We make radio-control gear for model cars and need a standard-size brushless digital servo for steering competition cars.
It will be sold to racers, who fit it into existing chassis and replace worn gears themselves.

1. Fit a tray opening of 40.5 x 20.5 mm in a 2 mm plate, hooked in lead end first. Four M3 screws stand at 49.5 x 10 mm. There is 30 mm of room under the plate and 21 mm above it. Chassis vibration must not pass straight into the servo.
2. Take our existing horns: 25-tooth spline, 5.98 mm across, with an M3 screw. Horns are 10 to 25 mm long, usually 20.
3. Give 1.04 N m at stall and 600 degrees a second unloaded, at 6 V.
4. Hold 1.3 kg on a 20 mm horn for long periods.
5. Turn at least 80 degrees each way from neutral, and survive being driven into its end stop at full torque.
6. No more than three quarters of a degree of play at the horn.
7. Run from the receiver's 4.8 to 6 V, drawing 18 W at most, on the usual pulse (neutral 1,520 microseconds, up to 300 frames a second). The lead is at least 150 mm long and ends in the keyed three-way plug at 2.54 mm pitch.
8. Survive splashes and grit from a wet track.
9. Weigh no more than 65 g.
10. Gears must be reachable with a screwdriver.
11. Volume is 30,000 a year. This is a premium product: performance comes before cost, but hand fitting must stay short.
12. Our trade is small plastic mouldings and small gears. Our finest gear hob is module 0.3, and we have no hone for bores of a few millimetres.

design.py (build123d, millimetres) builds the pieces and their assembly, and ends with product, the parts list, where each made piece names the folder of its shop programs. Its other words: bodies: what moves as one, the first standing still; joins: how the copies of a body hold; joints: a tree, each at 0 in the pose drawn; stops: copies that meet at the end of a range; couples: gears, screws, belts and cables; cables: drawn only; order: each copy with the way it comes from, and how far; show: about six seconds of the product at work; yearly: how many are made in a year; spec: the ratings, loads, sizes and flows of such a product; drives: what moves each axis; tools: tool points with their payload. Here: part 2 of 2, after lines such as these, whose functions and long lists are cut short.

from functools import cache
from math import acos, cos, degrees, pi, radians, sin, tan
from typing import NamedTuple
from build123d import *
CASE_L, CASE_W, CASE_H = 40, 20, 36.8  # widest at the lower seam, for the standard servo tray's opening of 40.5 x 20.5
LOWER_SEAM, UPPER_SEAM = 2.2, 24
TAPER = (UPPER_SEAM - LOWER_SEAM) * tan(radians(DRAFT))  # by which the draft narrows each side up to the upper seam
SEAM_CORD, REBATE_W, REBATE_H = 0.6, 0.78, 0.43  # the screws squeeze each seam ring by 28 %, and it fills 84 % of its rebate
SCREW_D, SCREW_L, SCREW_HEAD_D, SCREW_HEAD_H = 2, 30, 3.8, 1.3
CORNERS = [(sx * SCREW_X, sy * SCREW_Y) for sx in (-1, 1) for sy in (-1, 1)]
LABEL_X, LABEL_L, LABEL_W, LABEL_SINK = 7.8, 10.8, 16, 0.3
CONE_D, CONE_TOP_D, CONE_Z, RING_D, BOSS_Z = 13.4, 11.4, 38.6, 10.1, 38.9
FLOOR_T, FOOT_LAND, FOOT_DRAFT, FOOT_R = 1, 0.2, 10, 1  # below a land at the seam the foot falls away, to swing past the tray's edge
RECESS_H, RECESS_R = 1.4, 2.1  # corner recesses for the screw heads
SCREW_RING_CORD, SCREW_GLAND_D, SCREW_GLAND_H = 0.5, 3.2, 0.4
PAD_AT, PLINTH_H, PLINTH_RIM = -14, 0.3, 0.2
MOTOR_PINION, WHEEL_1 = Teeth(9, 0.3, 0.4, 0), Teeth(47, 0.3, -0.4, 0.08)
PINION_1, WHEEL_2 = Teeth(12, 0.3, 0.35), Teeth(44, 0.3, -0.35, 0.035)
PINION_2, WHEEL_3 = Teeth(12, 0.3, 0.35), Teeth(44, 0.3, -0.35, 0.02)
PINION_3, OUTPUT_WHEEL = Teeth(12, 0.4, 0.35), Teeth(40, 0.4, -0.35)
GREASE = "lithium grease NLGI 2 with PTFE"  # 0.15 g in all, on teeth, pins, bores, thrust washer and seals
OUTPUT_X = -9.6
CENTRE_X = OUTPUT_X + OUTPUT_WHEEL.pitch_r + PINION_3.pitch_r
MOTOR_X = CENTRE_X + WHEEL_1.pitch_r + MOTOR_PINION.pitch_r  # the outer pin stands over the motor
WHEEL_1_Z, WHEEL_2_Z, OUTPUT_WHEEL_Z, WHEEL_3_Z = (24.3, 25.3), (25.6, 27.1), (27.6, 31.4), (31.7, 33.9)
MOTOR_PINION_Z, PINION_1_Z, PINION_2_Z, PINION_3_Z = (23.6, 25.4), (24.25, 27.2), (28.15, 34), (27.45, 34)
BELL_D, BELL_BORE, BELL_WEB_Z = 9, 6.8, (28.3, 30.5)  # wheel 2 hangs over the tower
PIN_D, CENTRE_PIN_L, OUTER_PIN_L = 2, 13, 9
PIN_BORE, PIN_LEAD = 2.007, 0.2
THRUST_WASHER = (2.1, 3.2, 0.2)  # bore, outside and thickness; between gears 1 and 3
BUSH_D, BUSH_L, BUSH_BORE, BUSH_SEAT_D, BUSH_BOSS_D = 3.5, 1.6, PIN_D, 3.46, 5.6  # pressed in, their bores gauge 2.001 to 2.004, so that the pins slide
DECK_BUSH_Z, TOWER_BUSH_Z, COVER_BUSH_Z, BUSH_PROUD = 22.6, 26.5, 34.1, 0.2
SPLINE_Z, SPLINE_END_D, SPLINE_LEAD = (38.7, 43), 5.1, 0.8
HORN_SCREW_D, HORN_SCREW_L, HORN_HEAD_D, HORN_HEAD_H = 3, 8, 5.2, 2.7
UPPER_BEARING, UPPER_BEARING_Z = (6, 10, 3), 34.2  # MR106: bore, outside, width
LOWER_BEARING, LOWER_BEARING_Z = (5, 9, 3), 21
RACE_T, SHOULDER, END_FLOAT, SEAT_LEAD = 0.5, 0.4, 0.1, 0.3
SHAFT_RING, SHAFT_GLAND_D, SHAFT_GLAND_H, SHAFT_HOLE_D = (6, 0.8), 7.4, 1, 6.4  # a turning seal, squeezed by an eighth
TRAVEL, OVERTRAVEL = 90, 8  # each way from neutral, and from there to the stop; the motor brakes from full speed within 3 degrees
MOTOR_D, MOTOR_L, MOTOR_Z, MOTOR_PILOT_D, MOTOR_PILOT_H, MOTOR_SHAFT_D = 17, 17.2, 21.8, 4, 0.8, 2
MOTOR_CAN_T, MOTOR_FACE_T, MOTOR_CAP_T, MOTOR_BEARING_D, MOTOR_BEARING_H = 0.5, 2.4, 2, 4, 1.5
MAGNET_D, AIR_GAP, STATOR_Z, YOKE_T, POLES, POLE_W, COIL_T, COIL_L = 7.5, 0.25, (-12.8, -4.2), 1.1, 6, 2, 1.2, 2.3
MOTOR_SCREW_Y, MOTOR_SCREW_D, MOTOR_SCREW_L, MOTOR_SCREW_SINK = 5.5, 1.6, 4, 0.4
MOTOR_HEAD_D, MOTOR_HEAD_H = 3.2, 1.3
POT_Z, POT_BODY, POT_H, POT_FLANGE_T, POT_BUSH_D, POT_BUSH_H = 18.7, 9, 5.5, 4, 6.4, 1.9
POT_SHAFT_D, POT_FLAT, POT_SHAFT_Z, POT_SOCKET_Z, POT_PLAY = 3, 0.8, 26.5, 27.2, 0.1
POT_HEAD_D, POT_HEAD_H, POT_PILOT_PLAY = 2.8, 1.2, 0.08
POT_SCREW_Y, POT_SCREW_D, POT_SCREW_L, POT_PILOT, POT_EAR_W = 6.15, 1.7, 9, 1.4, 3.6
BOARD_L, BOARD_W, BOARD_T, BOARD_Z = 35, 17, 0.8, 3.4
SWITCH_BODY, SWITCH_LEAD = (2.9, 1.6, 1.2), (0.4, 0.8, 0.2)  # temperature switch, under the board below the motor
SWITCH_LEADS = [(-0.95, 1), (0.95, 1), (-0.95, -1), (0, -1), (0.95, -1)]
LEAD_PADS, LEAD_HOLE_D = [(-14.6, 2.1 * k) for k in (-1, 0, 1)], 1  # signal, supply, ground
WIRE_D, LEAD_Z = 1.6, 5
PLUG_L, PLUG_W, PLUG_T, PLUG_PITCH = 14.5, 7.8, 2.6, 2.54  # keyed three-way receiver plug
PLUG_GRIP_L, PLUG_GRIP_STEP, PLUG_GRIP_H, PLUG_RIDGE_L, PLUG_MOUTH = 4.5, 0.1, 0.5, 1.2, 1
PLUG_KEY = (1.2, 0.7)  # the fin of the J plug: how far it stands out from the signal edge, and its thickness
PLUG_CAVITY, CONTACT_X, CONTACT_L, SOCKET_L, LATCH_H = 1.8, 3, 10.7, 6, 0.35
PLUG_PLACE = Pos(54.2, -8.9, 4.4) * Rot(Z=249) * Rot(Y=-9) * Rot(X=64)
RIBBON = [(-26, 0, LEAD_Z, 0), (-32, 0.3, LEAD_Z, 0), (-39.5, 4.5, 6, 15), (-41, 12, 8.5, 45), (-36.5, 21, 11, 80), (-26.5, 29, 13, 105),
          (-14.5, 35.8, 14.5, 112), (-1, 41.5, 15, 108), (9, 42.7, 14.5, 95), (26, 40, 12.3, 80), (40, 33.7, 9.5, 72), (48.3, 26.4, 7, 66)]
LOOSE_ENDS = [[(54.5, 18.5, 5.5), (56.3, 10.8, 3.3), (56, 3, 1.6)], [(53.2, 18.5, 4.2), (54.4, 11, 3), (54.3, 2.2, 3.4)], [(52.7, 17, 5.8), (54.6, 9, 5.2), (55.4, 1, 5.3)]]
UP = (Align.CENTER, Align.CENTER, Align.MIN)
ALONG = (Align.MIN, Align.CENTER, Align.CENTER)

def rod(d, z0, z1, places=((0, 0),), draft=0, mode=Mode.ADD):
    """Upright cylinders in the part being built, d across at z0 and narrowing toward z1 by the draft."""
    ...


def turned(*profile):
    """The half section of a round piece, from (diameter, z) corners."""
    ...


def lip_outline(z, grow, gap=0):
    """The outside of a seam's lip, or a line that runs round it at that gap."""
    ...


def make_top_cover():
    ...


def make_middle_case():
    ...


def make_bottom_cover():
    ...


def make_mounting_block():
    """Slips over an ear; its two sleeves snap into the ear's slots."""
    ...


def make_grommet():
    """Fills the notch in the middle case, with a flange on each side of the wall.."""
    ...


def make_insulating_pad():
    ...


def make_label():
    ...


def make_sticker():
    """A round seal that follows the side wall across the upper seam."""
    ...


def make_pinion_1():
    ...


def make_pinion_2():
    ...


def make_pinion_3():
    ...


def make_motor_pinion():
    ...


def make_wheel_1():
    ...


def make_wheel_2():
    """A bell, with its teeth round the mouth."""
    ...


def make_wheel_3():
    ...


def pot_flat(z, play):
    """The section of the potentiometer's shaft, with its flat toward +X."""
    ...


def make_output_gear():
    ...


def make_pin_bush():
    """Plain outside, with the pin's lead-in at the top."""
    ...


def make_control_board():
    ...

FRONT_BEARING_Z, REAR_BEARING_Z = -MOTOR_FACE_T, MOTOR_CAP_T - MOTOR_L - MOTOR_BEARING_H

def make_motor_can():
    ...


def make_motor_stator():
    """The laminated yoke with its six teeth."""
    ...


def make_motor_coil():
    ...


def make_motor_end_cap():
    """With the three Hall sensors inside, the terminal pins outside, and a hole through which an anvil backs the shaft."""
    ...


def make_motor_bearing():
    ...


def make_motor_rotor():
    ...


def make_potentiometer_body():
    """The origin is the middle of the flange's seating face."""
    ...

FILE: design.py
def make_potentiometer_shaft():
    with BuildPart() as shaft:
        flat_z = LOWER_BEARING_Z - 0.3 - POT_Z
        extrude(pot_flat(flat_z, 0), POT_SHAFT_Z - POT_Z - flat_z)
        chamfer(shaft.faces().sort_by(Axis.Z)[-1].edges(), 0.3)
        rod(POT_SHAFT_D, -2, flat_z)
        rod(POT_BODY - 2.2, -3.55, -1.95)
    return shaft.part


def make_temperature_switch():
    """It stands on its five leads."""
    with BuildPart() as switch:
        with Locations((0, 0, SWITCH_LEAD[2] / 2)):
            Box(*SWITCH_BODY, align=UP)
        with Locations(*[(x, y, 0) for x, y in SWITCH_LEADS]):
            Box(*SWITCH_LEAD, align=UP)
    return switch.part


def make_inner_ring(size):
    bore, _, width = size
    with BuildPart() as ring:
        rod(bore + 2 * RACE_T, 0, width)
        rod(bore, 0, width, mode=Mode.SUBTRACT)
    return ring.part


def make_outer_ring(size):
    bore, outside, width = size
    race, shield = outside - 2 * RACE_T, bore + 2 * RACE_T + 0.04
    with BuildPart() as ring:
        revolve(turned((race, 0), (outside - 0.2, 0), (outside, 0.1), (outside, width - 0.1), (outside - 0.2, width), (race, width),
                       (race, width - 0.2), (shield, width - 0.2), (shield, 0.2), (race, 0.2)), Axis.Z)
    return ring.part


def make_pin(length):
    with BuildPart() as pin:
        rod(PIN_D, 0, length)
        chamfer(pin.edges().filter_by(GeomType.CIRCLE), PIN_LEAD)
    return pin.part


def make_thrust_washer():
    bore, outside, thickness = THRUST_WASHER
    with BuildPart() as washer:
        rod(outside, 0, thickness)
        rod(bore, 0, thickness, mode=Mode.SUBTRACT)
    return washer.part


def make_screw(d, length, head_d, head_h, point=0.25):
    """A pan head screw with a cross recess; the origin is under the head."""
    with BuildPart() as screw:
        with BuildSketch(Plane.XZ):
            with BuildLine():
                side = Polyline((0, head_h), (0, -length), (d / 2 - point, -length), (d / 2, point - length), (d / 2, 0), (head_d / 2, 0), (head_d / 2, 0.45 * head_h))
                crown = TangentArc(side @ 1, (0.33 * head_d, 0.93 * head_h), tangent=(0, 1))
                TangentArc((0, head_h), crown @ 1, tangent=(1, 0))
            make_face()
        revolve(axis=Axis.Z)
        for turn in (0, 90):
            with BuildSketch(Plane.XZ.rotated((0, 0, turn))):
                Polygon((-0.1 * head_d, 0.25 * head_h), (0.1 * head_d, 0.25 * head_h), (0.3 * head_d, head_h), (-0.3 * head_d, head_h), align=None)
            extrude(amount=0.065 * head_d, both=True, mode=Mode.SUBTRACT)
    return screw.part


def make_o_ring(bore, cord):
    with BuildPart() as ring:
        Torus((bore + cord) / 2, cord / 2)
    return ring.part


def make_seam_ring(grow):
    """An O-ring stretched round a lip."""
    path = lip_outline(0, grow, SEAM_CORD / 2).wire()
    with BuildPart() as ring:
        with BuildSketch(Plane(path @ 0, z_dir=path % 0)):
            Circle(SEAM_CORD / 2)
        sweep(path=path)
    return ring.part


PLUG_WAYS = [PLUG_PITCH * k for k in (-1, 0, 1)]  # signal, supply, ground


def make_plug_housing():
    """Along +X from the wires' end to the mouth: the key on the signal edge, the grip's ridge above, the latches below."""
    with BuildPart() as plug:
        Box(PLUG_L, PLUG_W, PLUG_T, align=ALONG)
        chamfer(plug.edges().filter_by(Axis.X).group_by(Axis.Z)[-1], 0.35)
        with BuildSketch(Plane.XZ):
            half = PLUG_T / 2
            Polygon((0, -half), (PLUG_GRIP_L, -half), (PLUG_GRIP_L, half), (PLUG_RIDGE_L, half + PLUG_GRIP_H), (0, half + PLUG_GRIP_H), align=None)
        extrude(amount=PLUG_W / 2 + PLUG_GRIP_STEP, both=True)
        with Locations((PLUG_GRIP_L, -PLUG_W / 2, -PLUG_T / 2)):
            Box(PLUG_L - PLUG_GRIP_L, *PLUG_KEY, align=(Align.MIN, Align.MAX, Align.MIN))
        with Locations(*[(0, y, 0) for y in PLUG_WAYS]):
            Box(CONTACT_X + CONTACT_L, PLUG_CAVITY, PLUG_CAVITY, align=ALONG, mode=Mode.SUBTRACT)
            Box(PLUG_L, PLUG_MOUTH, PLUG_MOUTH, align=ALONG, mode=Mode.SUBTRACT)
        # Each way has a funnel at its mouth; a tongue, freed by a window and two slits, drops in behind the socket
        catch, floor = CONTACT_X + CONTACT_L - SOCKET_L - 0.05, -PLUG_CAVITY / 2
        chamfer([e for w in plug.faces().sort_by(Axis.X)[-1].inner_wires() for e in w.edges()], 0.35)
        for y in PLUG_WAYS:
            with Locations((catch, y, -PLUG_T / 2)):
                Box(1.6, 1.5, 1, align=ALONG, mode=Mode.SUBTRACT)
            with Locations(*[(PLUG_GRIP_L, y + way * 0.65, -PLUG_T / 2) for way in (-1, 1)]):
                Box(catch - PLUG_GRIP_L, 0.2, 1, align=ALONG, mode=Mode.SUBTRACT)
            with BuildSketch(Plane.XZ.offset(-y)):
                Polygon((catch - 1.2, floor), (catch, floor), (catch, floor + LATCH_H), align=None)
            extrude(amount=0.55, both=True)
    return plug.part


def make_plug_contact():
    """A crimp socket for a 0.64 square pin."""
    with BuildPart() as contact:
        Box(CONTACT_L, 1.1, 1.1, align=ALONG)
        with Locations((CONTACT_L - SOCKET_L, 0, 0)):
            Box(SOCKET_L, PLUG_CAVITY, PLUG_CAVITY, align=ALONG)
        with Locations((CONTACT_L - SOCKET_L + 0.5, 0, 0)):
            Box(SOCKET_L, 0.7, 0.7, align=ALONG, mode=Mode.SUBTRACT)
    return contact.part


# ================================================================ Where the gears stand, and the wires' ways
def in_mesh(wheel, wheel_angle, pinion, toward):
    """The angle of a pinion that lies in that direction from its wheel."""
    pitch = 360 / pinion.count
    return (toward + 180 + pitch / 2 - (wheel_angle - toward) * wheel.count / pinion.count) % pitch


GEAR_3_ANGLE = in_mesh(OUTPUT_WHEEL, 0, PINION_3, 0)
GEAR_2_ANGLE = in_mesh(WHEEL_3, GEAR_3_ANGLE, PINION_2, 0)
GEAR_1_ANGLE = in_mesh(WHEEL_2, GEAR_2_ANGLE, PINION_1, 180)
ROTOR_ANGLE = in_mesh(WHEEL_1, GEAR_1_ANGLE, MOTOR_PINION, 0)


def lead_core(k):
    """The way of core k (white, red, black) from its pad, through the grommet, to its contact."""
    side, points = 1 - k, []
    for before, (*middle, roll), after in zip([(0, 0, LEAD_Z)] + RIBBON, RIBBON, RIBBON[1:] + [LOOSE_ENDS[1][0]]):
        heading = Vector(after[:3]) - Vector(before[:3])
        left = Vector(0, 0, 1).cross(heading).normalized()
        points.append(Vector(middle) + (left * cos(radians(roll)) + Vector(0, 0, sin(radians(roll)))) * side * WIRE_D)
    points += map(Vector, LOOSE_ENDS[k])
    entry, contact = ((PLUG_PLACE * Pos(x, PLUG_WAYS[k], 0)).position for x in (0, CONTACT_X))
    out = Vector(-1, 0, 0)
    way = [(Vector(*LEAD_PADS[k], BOARD_Z + BOARD_T + WIRE_D / 2), out), (Vector(1.5 - CASE_L / 2, -side * WIRE_D, LEAD_Z), out), (points[0], out)]
    way += [(p, after - before) for before, p, after in zip(points, points[1:], points[2:] + [entry])]
    way += [(p, contact - entry) for p in (entry, contact)]
    return [["case", [round(v, 2) for v in p], [round(v, 3) for v in d.normalized()]] for p, d in way]


if __name__ == "__main__":
    flipped, motor = Rot(X=180), Pos(MOTOR_X, 0, MOTOR_Z)
    coil, motor_bearing = make_motor_coil(), make_motor_bearing()
    bush, block, contact = make_pin_bush(), make_mounting_block(), make_plug_contact()
    case_screw = make_screw(SCREW_D, SCREW_L, SCREW_HEAD_D, SCREW_HEAD_H)
    motor_screw = make_screw(MOTOR_SCREW_D, MOTOR_SCREW_L, MOTOR_HEAD_D, MOTOR_HEAD_H, 0.2)
    pot_screw = make_screw(POT_SCREW_D, POT_SCREW_L, POT_HEAD_D, POT_HEAD_H)
    screw_ring = make_o_ring(SCREW_D, SCREW_RING_CORD)
    bush_seats = [Pos(CENTRE_X, 0, DECK_BUSH_Z), Pos(MOTOR_X, 0, TOWER_BUSH_Z), *(Pos(x, 0, COVER_BUSH_Z + BUSH_L) * flipped for x in (CENTRE_X, MOTOR_X))]
    assembly = Compound(children=[
        Location() * make_middle_case(),  # Middle case-1
        Location() * make_top_cover(),  # Top cover-1
        Location() * make_bottom_cover(),  # Bottom cover-1
        *[Rot(Z=angle) * block for angle in (0, 180)],  # Mounting block
        Location() * make_grommet(),  # Grommet-1
        Pos(PAD_AT, 0, FLOOR_T + PLINTH_H) * make_insulating_pad(),  # Insulating pad-1
        Pos(LABEL_X, 0, CASE_H - LABEL_SINK) * make_label(),  # Label-1
        Location() * make_sticker(),  # Sticker-1
        Pos(0, 0, UPPER_SEAM + REBATE_H / 2) * make_seam_ring(-TAPER),  # Upper seam ring-1
        Pos(0, 0, LOWER_SEAM + REBATE_H / 2) * make_seam_ring(0),  # Lower seam ring-1
        *[Pos(x, y, RECESS_H) * flipped * case_screw for x, y in CORNERS],  # Case screw
        *[Pos(x, y, RECESS_H + SCREW_GLAND_H / 2) * screw_ring for x, y in CORNERS],  # Screw O-ring
        *[seat * bush for seat in bush_seats],  # Pin bush
        Pos(CENTRE_X, 0, DECK_BUSH_Z) * make_pin(CENTRE_PIN_L),  # Centre pin-1
        Pos(MOTOR_X, 0, TOWER_BUSH_Z) * make_pin(OUTER_PIN_L),  # Outer pin-1
        motor * make_motor_can(),  # Motor can-1
        motor * make_motor_stator(),  # Motor stator-1
        *[motor * Rot(Z=k * 360 / POLES) * coil for k in range(POLES)],  # Motor coil
        motor * make_motor_end_cap(),  # Motor end cap-1
        *[motor * Pos(0, 0, z) * motor_bearing for z in (FRONT_BEARING_Z, REAR_BEARING_Z)],  # Motor bearing
        motor * make_motor_rotor(),  # Motor rotor-1
        *[Pos(MOTOR_X, way * MOTOR_SCREW_Y, UPPER_SEAM - MOTOR_SCREW_SINK) * motor_screw for way in (-1, 1)],  # Motor screw
        Pos(MOTOR_X, 0, MOTOR_PINION_Z[0]) * Rot(Z=ROTOR_ANGLE) * make_motor_pinion(),  # Motor pinion-1
        Pos(CENTRE_X, 0, WHEEL_1_Z[0]) * Rot(Z=GEAR_1_ANGLE) * make_wheel_1(),  # First wheel-1
        Pos(CENTRE_X, 0, PINION_1_Z[0]) * Rot(Z=GEAR_1_ANGLE) * make_pinion_1(),  # First pinion-1
        Pos(MOTOR_X, 0, WHEEL_2_Z[0]) * Rot(Z=GEAR_2_ANGLE) * make_wheel_2(),  # Second wheel-1
        Pos(MOTOR_X, 0, PINION_2_Z[0]) * Rot(Z=GEAR_2_ANGLE) * make_pinion_2(),  # Second pinion-1
        Pos(CENTRE_X, 0, PINION_1_Z[1]) * make_thrust_washer(),  # Thrust washer-1
        Pos(CENTRE_X, 0, WHEEL_3_Z[1]) * Rot(Z=GEAR_3_ANGLE) * flipped * make_wheel_3(),  # Third wheel-1
        Pos(CENTRE_X, 0, PINION_3_Z[1]) * Rot(Z=GEAR_3_ANGLE) * flipped * make_pinion_3(),  # Third pinion-1
        Pos(OUTPUT_X, 0, LOWER_BEARING_Z) * make_output_gear(),  # Output gear-1
        Pos(OUTPUT_X, 0, SPLINE_Z[1]) * Rot(Z=-20) * make_screw(HORN_SCREW_D, HORN_SCREW_L, HORN_HEAD_D, HORN_HEAD_H, 0.35),  # Horn screw-1
        Pos(OUTPUT_X, 0, UPPER_BEARING_Z) * make_inner_ring(UPPER_BEARING),  # Upper bearing inner ring-1
        Pos(OUTPUT_X, 0, UPPER_BEARING_Z) * make_outer_ring(UPPER_BEARING),  # Upper bearing outer ring-1
        Pos(OUTPUT_X, 0, LOWER_BEARING_Z) * make_inner_ring(LOWER_BEARING),  # Lower bearing inner ring-1
        Pos(OUTPUT_X, 0, LOWER_BEARING_Z) * make_outer_ring(LOWER_BEARING),  # Lower bearing outer ring-1
        Pos(OUTPUT_X, 0, UPPER_BEARING_Z + UPPER_BEARING[2] + SHAFT_GLAND_H / 2) * make_o_ring(*SHAFT_RING),  # Shaft O-ring-1
        Pos(OUTPUT_X, 0, POT_Z) * make_potentiometer_body(),  # Potentiometer body-1
        Pos(OUTPUT_X, 0, POT_Z) * make_potentiometer_shaft(),  # Potentiometer shaft-1
        *[Pos(OUTPUT_X, way * POT_SCREW_Y, UPPER_SEAM) * pot_screw for way in (-1, 1)],  # Potentiometer screw
        Pos(0, 0, BOARD_Z + BOARD_T) * flipped * make_control_board(),  # Control board-1
        Pos(MOTOR_X, 0, BOARD_Z) * flipped * make_temperature_switch(),  # Temperature switch-1
        PLUG_PLACE * make_plug_housing(),  # Plug housing-1
        *[PLUG_PLACE * Pos(CONTACT_X, y, 0) * contact for y in PLUG_WAYS],  # Plug contact
    ])


# ================================================================ Product
def copies(name, *numbers):
    return [f"{name}-{k}" for k in numbers]


def spindle(name, x, z):
    return {"name": name, "type": "hinge", "on": "case", "moves": name, "at": [x, 0, z], "axis": [0, 0, 1]}


def mesh(follows, drive, pinion, wheel, between):
    return {"follows": follows, "drive": drive, "ratio": -wheel.count / pinion.count, "between": between}


def forming_thread(d, pitch, length, threaded):
    return [{"male": True, "d": d, "pitch": -pitch, "from": [0, 0, threaded - length], "to": [0, 0, -length]}]


ABOVE, BELOW = {"from": [0, 0, 1], "travel": 25}, {"from": [0, 0, -1], "travel": 35}
GREASED, LAPPED = {"grease": GREASE}, {"then": f"lap the bore to {PIN_BORE}, and gauge it"}
CASE_PLASTIC = {"material": "PA6-GF30", "finish": "#2b2c30 plastic"}
RUBBER = {"material": "rubber NBR", "finish": "black rubber"}
HARD_STEEL = {"material": "case-hardening steel 16MnCr5", "finish": "steel"}
BEARING_STEEL = {"material": "bearing steel 100Cr6", "finish": "steel"}
MOTOR = "brushless motor 17 x 17, 6 V, 22900 rpm, 1.8 ohm, 2.35 mNm/A, three Hall sensors, stepped and knurled shaft"
MOTOR_PARTS = ["Motor can-1", "Motor stator-1", *copies("Motor coil", *range(1, POLES + 1)), "Motor end cap-1", *copies("Motor bearing", 1, 2), "Motor rotor-1"]
POTENTIOMETER = "servo potentiometer 5 kohm, 220 degrees, flatted shaft, long board pins"
MR106, MR95 = "ball bearing MR106ZZ 6 x 10 x 3", "ball bearing MR95ZZ 5 x 9 x 3"
STALL_NM = 1.04

product = {
    "name": "Brushless digital RC servo",
    "yearly": 30000,
    "pieces": {
        "Middle case": {"folder": "middle_case", **CASE_PLASTIC},
        "Top cover": {"folder": "top_cover", **CASE_PLASTIC},
        "Bottom cover": {"folder": "bottom_cover", **CASE_PLASTIC},
        "Mounting block": {"folder": "mounting_block", **RUBBER},
        "Grommet": {"folder": "grommet", **RUBBER},
        "Insulating pad": {"folder": "insulating_pad", "material": "foam", "finish": "grey foam"},
        "Label": {"folder": "label", "material": "PET", "finish": "black plastic"},
        "Pin bush": {"folder": "pin_bush", "material": "brass C360", "finish": "brass"},
        "Motor pinion": {"folder": "motor_pinion", "material": "brass C360", "finish": "brass"},
        "First wheel": {"folder": "first_wheel", "material": "aluminium 7075-T6", "finish": "aluminium"},
        "First pinion": {"folder": "first_pinion", **HARD_STEEL},
        "Second wheel": {"folder": "second_wheel", "material": "alloy steel 42CrMo4", "finish": "steel"},  # bar as sold, 30 HRC
        "Second pinion": {"folder": "second_pinion", **HARD_STEEL},
        "Third wheel": {"folder": "third_wheel", **HARD_STEEL},
        "Third pinion": {"folder": "third_pinion", **HARD_STEEL},
        "Output gear": {"folder": "output_gear", "material": "stainless steel 420", "finish": "stainless steel"},
        "Control board": {"folder": "control_board", "material": "FR4", "finish": "green"},
        "Motor can": {"bought": MOTOR, "material": "steel", "finish": "zinc steel", "grams": 5.5,
                      "threads": [{"male": False, "d": MOTOR_SCREW_D, "pitch": 0.35, "from": [0, y, 0], "to": [0, y, -MOTOR_FACE_T]} for y in (-MOTOR_SCREW_Y, MOTOR_SCREW_Y)]},
        "Motor stator": {"bought": MOTOR, "material": "electrical steel M270-35A", "finish": "grey steel", "grams": 5.5},
        "Motor coil": {"bought": MOTOR, "material": "copper", "finish": "copper", "grams": 0.6},
        "Motor end cap": {"bought": MOTOR, "material": "PBT-GF30", "finish": "black plastic", "grams": 0.7},
        "Motor bearing": {"bought": MOTOR, "material": "sintered bronze", "finish": "bronze", "grams": 0.1},
        "Motor rotor": {"bought": MOTOR, "material": "steel", "finish": "steel", "grams": 3.5},
        "Potentiometer body": {"bought": POTENTIOMETER, "material": "PBT-GF30", "finish": "black plastic", "grams": 1.2},
        "Potentiometer shaft": {"bought": POTENTIOMETER, "material": "acetal (POM)", "finish": "white plastic", "grams": 0.2},
        "Temperature switch": {"bought": "temperature switch 85 C, open-drain output, SOT-23-5", "material": "FR4", "finish": "black plastic", "grams": 0.01},  # filled epoxy
        "Upper bearing inner ring": {"bought": MR106, **BEARING_STEEL, "grams": 0.25},
        "Upper bearing outer ring": {"bought": MR106, **BEARING_STEEL, "grams": 0.5},
        "Lower bearing inner ring": {"bought": MR95, **BEARING_STEEL, "grams": 0.2},
        "Lower bearing outer ring": {"bought": MR95, **BEARING_STEEL, "grams": 0.4},
        "Centre pin": {"bought": "hardened and ground steel pin 2 h4 x 13", **BEARING_STEEL},
        "Outer pin": {"bought": "hardened and ground steel pin 2 h4 x 9", **BEARING_STEEL},
        "Thrust washer": {"bought": "graphite-filled nylon thrust washer 2.1 x 3.2 x 0.2", "material": "PA6", "finish": "black plastic"},
        "Horn screw": {"bought": "small pan head screw M3 x 8, cross recess, with locking patch", "material": "steel", "finish": "blackened steel",
                       "threads": [{"male": True, "d": HORN_SCREW_D, "pitch": 0.5, "from": [0, 0, 0], "to": [0, 0, -HORN_SCREW_L]}]},
        "Motor screw": {"bought": "ISO7045 M1.6x4"},
        "Case screw": {"bought": "thread-forming pan head screw 2 x 30, cross recess", "material": "steel", "finish": "zinc steel",
                       "threads": forming_thread(SCREW_D, 0.6, SCREW_L, 8)},
        "Potentiometer screw": {"bought": "thread-forming pan head screw 1.7 x 9, cross recess", "material": "steel", "finish": "zinc steel",
                                "threads": forming_thread(POT_SCREW_D, 0.5, POT_SCREW_L, POT_SCREW_L)},
        "Shaft O-ring": {"bought": "ORING 6x0.8", **RUBBER},
        "Screw O-ring": {"bought": "ORING 2x0.5", **RUBBER},
        "Upper seam ring": {"bought": "O-ring 33.5 x 0.6 NBR, 50 Shore A", **RUBBER},
        "Lower seam ring": {"bought": "O-ring 34 x 0.6 NBR, 50 Shore A", **RUBBER},
        "Sticker": {"bought": "self-adhesive round seal 18 mm", "material": "PET", "finish": "#2b2c30 plastic"},
        "Plug housing": {"bought": "keyed servo plug housing, 3 ways at 2.54", "material": "PA6", "finish": "black plastic"},
        "Plug contact": {"bought": "crimp socket contact 2.54, 3 A, gold plated", "material": "phosphor bronze", "finish": "gold", "grams": 0.08},
    },
    "bodies": {
        "case": ["Middle case-1"],
        "output": ["Output gear-1", "Horn screw-1", "Upper bearing inner ring-1", "Lower bearing inner ring-1", "Potentiometer shaft-1"],
        "gear 3": ["Third wheel-1", "Third pinion-1"],
        "gear 2": ["Second wheel-1", "Second pinion-1"],
        "gear 1": ["First wheel-1", "First pinion-1"],
        "rotor": ["Motor rotor-1", "Motor pinion-1"],
    },
    "joins": [
        *[[b, "Middle case-1", "press"] for b in copies("Pin bush", 1, 2)],
        *[[b, "Top cover-1", "press"] for b in copies("Pin bush", 3, 4)],
        *[[f"{n} pinion-1", f"{n} wheel-1", "press"] for n in ("First", "Second", "Third")],
        ["Motor pinion-1", "Motor rotor-1", "press"],
        ["Upper bearing outer ring-1", "Top cover-1", "press"],
        ["Lower bearing outer ring-1", "Middle case-1", "press"],
        ["Potentiometer shaft-1", "Output gear-1", "press"],
        *[[s, "Motor can-1", "glue"] for s in copies("Motor screw", 1, 2)],  # thread locker
        *[["Control board-1", piece, "solder"] for piece in ("Motor end cap-1", "Potentiometer body-1", "Temperature switch-1")],
        *[[b, "Top cover-1", "snap"] for b in copies("Mounting block", 1, 2)],
        *[[c, "Plug housing-1", "snap"] for c in copies("Plug contact", 1, 2, 3)],
        ["Insulating pad-1", "Bottom cover-1", "glue"],
        ["Label-1", "Top cover-1", "glue"],
        *[["Sticker-1", piece, "glue"] for piece in ("Middle case-1", "Top cover-1")],
    ],
    "joints": [
        {**spindle("output", OUTPUT_X, BOSS_Z), "range": [-TRAVEL, TRAVEL]},
        spindle("gear 3", CENTRE_X, WHEEL_3_Z[0]),
        spindle("gear 2", MOTOR_X, BELL_WEB_Z[1]),
        spindle("gear 1", CENTRE_X, WHEEL_1_Z[1]),
        spindle("rotor", MOTOR_X, MOTOR_Z),
    ],
    "stops": [{"joint": "output", "at": way * (TRAVEL + OVERTRAVEL), "between": ["Output gear-1", "Top cover-1"]} for way in (-1, 1)],
    "couples": [
        mesh("gear 3", "output", PINION_3, OUTPUT_WHEEL, ["Third pinion-1", "Output gear-1"]),
        mesh("gear 2", "gear 3", PINION_2, WHEEL_3, ["Second pinion-1", "Third wheel-1"]),
        mesh("gear 1", "gear 2", PINION_1, WHEEL_2, ["First pinion-1", "Second wheel-1"]),
        mesh("rotor", "gear 1", MOTOR_PINION, WHEEL_1, ["Motor pinion-1", "First wheel-1"]),
    ],
    "drives": [{"joint": "output", "by": ["Motor stator-1", "Motor rotor-1"], "rated": STALL_NM / 4, "peak": STALL_NM, "speed": 600, "brake": False}],
    "tools": [{"on": "Output gear-1", "at": [OUTPUT_X, 0, SPLINE_Z[1]], "payload_kg": 1.3}],
    # Rails: 4.8 to 6 V from the receiver on the red and black cores, 2.9 A at stall; 3.3 V, 30 mA from the board's regulator.
    # Pulse: the white core, through a filter to the controller's timer input, which a 16 MHz crystal oscillator clocks.
    # Motor: three half bridges on copper for 3.2 A; the motor's three phase pins are soldered into the board.
    # Current: the controller limits the duty by the Hall speed, so that a reversal draws no more than a stall;
    #   after 2 s of stall it cuts back to 1.2 A, or 2.6 W in the winding, which the case can shed.
    # Speed: at light load the controller advances the motor's timing, to win back what the strong magnet costs.
    # Cut-off: at 85 C the temperature switch pulls the half bridges' enable low, whatever the program does.
    # Hall sensors: 3.3 V, ground and three outputs to the controller's pulled-up inputs, on the motor's five signal pins.
    # Potentiometer: 3.3 V, wiper and ground on its three pins, soldered into the board; the wiper goes to the controller's converter.
    # There is no brake, fan, fuse or stop button: the battery and its switch belong to the model.
    # The lead is one flat ribbon, parted only before the plug; it is listed core by core
    "cables": [{"d": WIRE_D, "finish": finish, "through": lead_core(k)} for k, finish in enumerate(("white plastic", "#c0281e plastic", "black plastic"))],

    "order": [
        {"put": ["Middle case-1"]},
        {"put": copies("Pin bush", 1, 2), **ABOVE},
        {"put": ["Lower bearing inner ring-1", "Lower bearing outer ring-1"], **ABOVE},
        # The pinion is pressed on against an anvil under the shaft. Motor, potentiometer and lead are soldered to the board in a jig, outside the case
        {"group": "motor", "steps": [{"put": MOTOR_PARTS}, {"put": ["Motor pinion-1"], **ABOVE}]},
        {"group": "works", "steps": [{"put": ["Control board-1"]}, {"put": ["Temperature switch-1"], **BELOW}, {"put": ["@motor"], **ABOVE}, {"put": ["Potentiometer body-1", "Potentiometer shaft-1"], **ABOVE}]},
        {"put": ["@works"], **BELOW},
        {"put": copies("Motor screw", 1, 2) + copies("Potentiometer screw", 1, 2), **ABOVE},
        # A toothed nest clocks each pinion to its wheel on the press; a lap then brings the bore back to size
        {"group": "gear 1", "steps": [{"put": ["First wheel-1"]}, {"put": ["First pinion-1"], **ABOVE, **LAPPED}]},
        {"put": ["@gear 1"], "path": [[-2.3, 0, 0], [0, 0, 15]], **GREASED},
        {"put": ["Centre pin-1", "Outer pin-1"], **ABOVE, **GREASED},
        {"group": "gear 2", "steps": [{"put": ["Second wheel-1"]}, {"put": ["Second pinion-1"], **ABOVE, **LAPPED}]},
        {"put": ["@gear 2"], **ABOVE, **GREASED},
        {"put": ["Thrust washer-1"], **ABOVE, **GREASED},
        {"put": ["Output gear-1"], **ABOVE, **GREASED},  # onto the potentiometer's shaft, at mid-travel
        {"group": "gear 3", "steps": [{"put": ["Third wheel-1"]}, {"put": ["Third pinion-1"], **BELOW, **LAPPED}]},
        {"put": ["@gear 3"], **ABOVE, **GREASED},
        {"put": ["Upper bearing inner ring-1", "Upper bearing outer ring-1"], **ABOVE},
        {"put": ["Shaft O-ring-1"], **ABOVE, **GREASED},  # over a thin sleeve on the spline
        {"put": ["Upper seam ring-1"], **ABOVE, **GREASED},
        {"group": "top", "steps": [{"put": ["Top cover-1"]}, {"put": copies("Pin bush", 3, 4), **BELOW}]},
        {"put": ["@top"], **ABOVE},
        {"put": ["Grommet-1"], **BELOW},  # it is threaded on the lead before that is soldered
        {"group": "bottom", "steps": [{"put": ["Bottom cover-1"]}, {"put": ["Insulating pad-1", "Lower seam ring-1"], **ABOVE}]},
        {"put": ["@bottom"], **BELOW},
        {"put": copies("Screw O-ring", 1, 2, 3, 4), **BELOW},
        {"put": copies("Case screw", 1, 2, 3, 4), **BELOW},
        {"put": ["Mounting block-1"], "from": [1, 0, 0], "travel": 12},
        {"put": ["Mounting block-2"], "from": [-1, 0, 0], "travel": 12},
        {"put": ["Label-1", "Horn screw-1"], **ABOVE},
        {"put": ["Sticker-1"], "from": [0, -1, 0], "travel": 10},
        {"put": ["Plug housing-1"], **ABOVE},
        {"put": copies("Plug contact", 1, 2, 3), "from": list(-PLUG_PLACE.x_axis.direction), "travel": 18},
    ],
    "show": [{"move": {"output": 60}, "seconds": 1.2}, {"move": {"output": -60}, "seconds": 1.6}, {"move": {"output": 85}, "seconds": 1.2},
             {"move": {"output": -85}, "seconds": 1.2}, {"move": {"output": 0}, "seconds": 0.8}],
    "spec": {"grams": 58, "volts": 6, "watts": 18,
             "loads": [{"joint": "output", "newton_metres": STALL_NM}, {"on": "Output gear-1", "newtons": 52, "way": [0, 1, 0], "at": [OUTPUT_X, 0, SPLINE_Z[1]]}]},
}
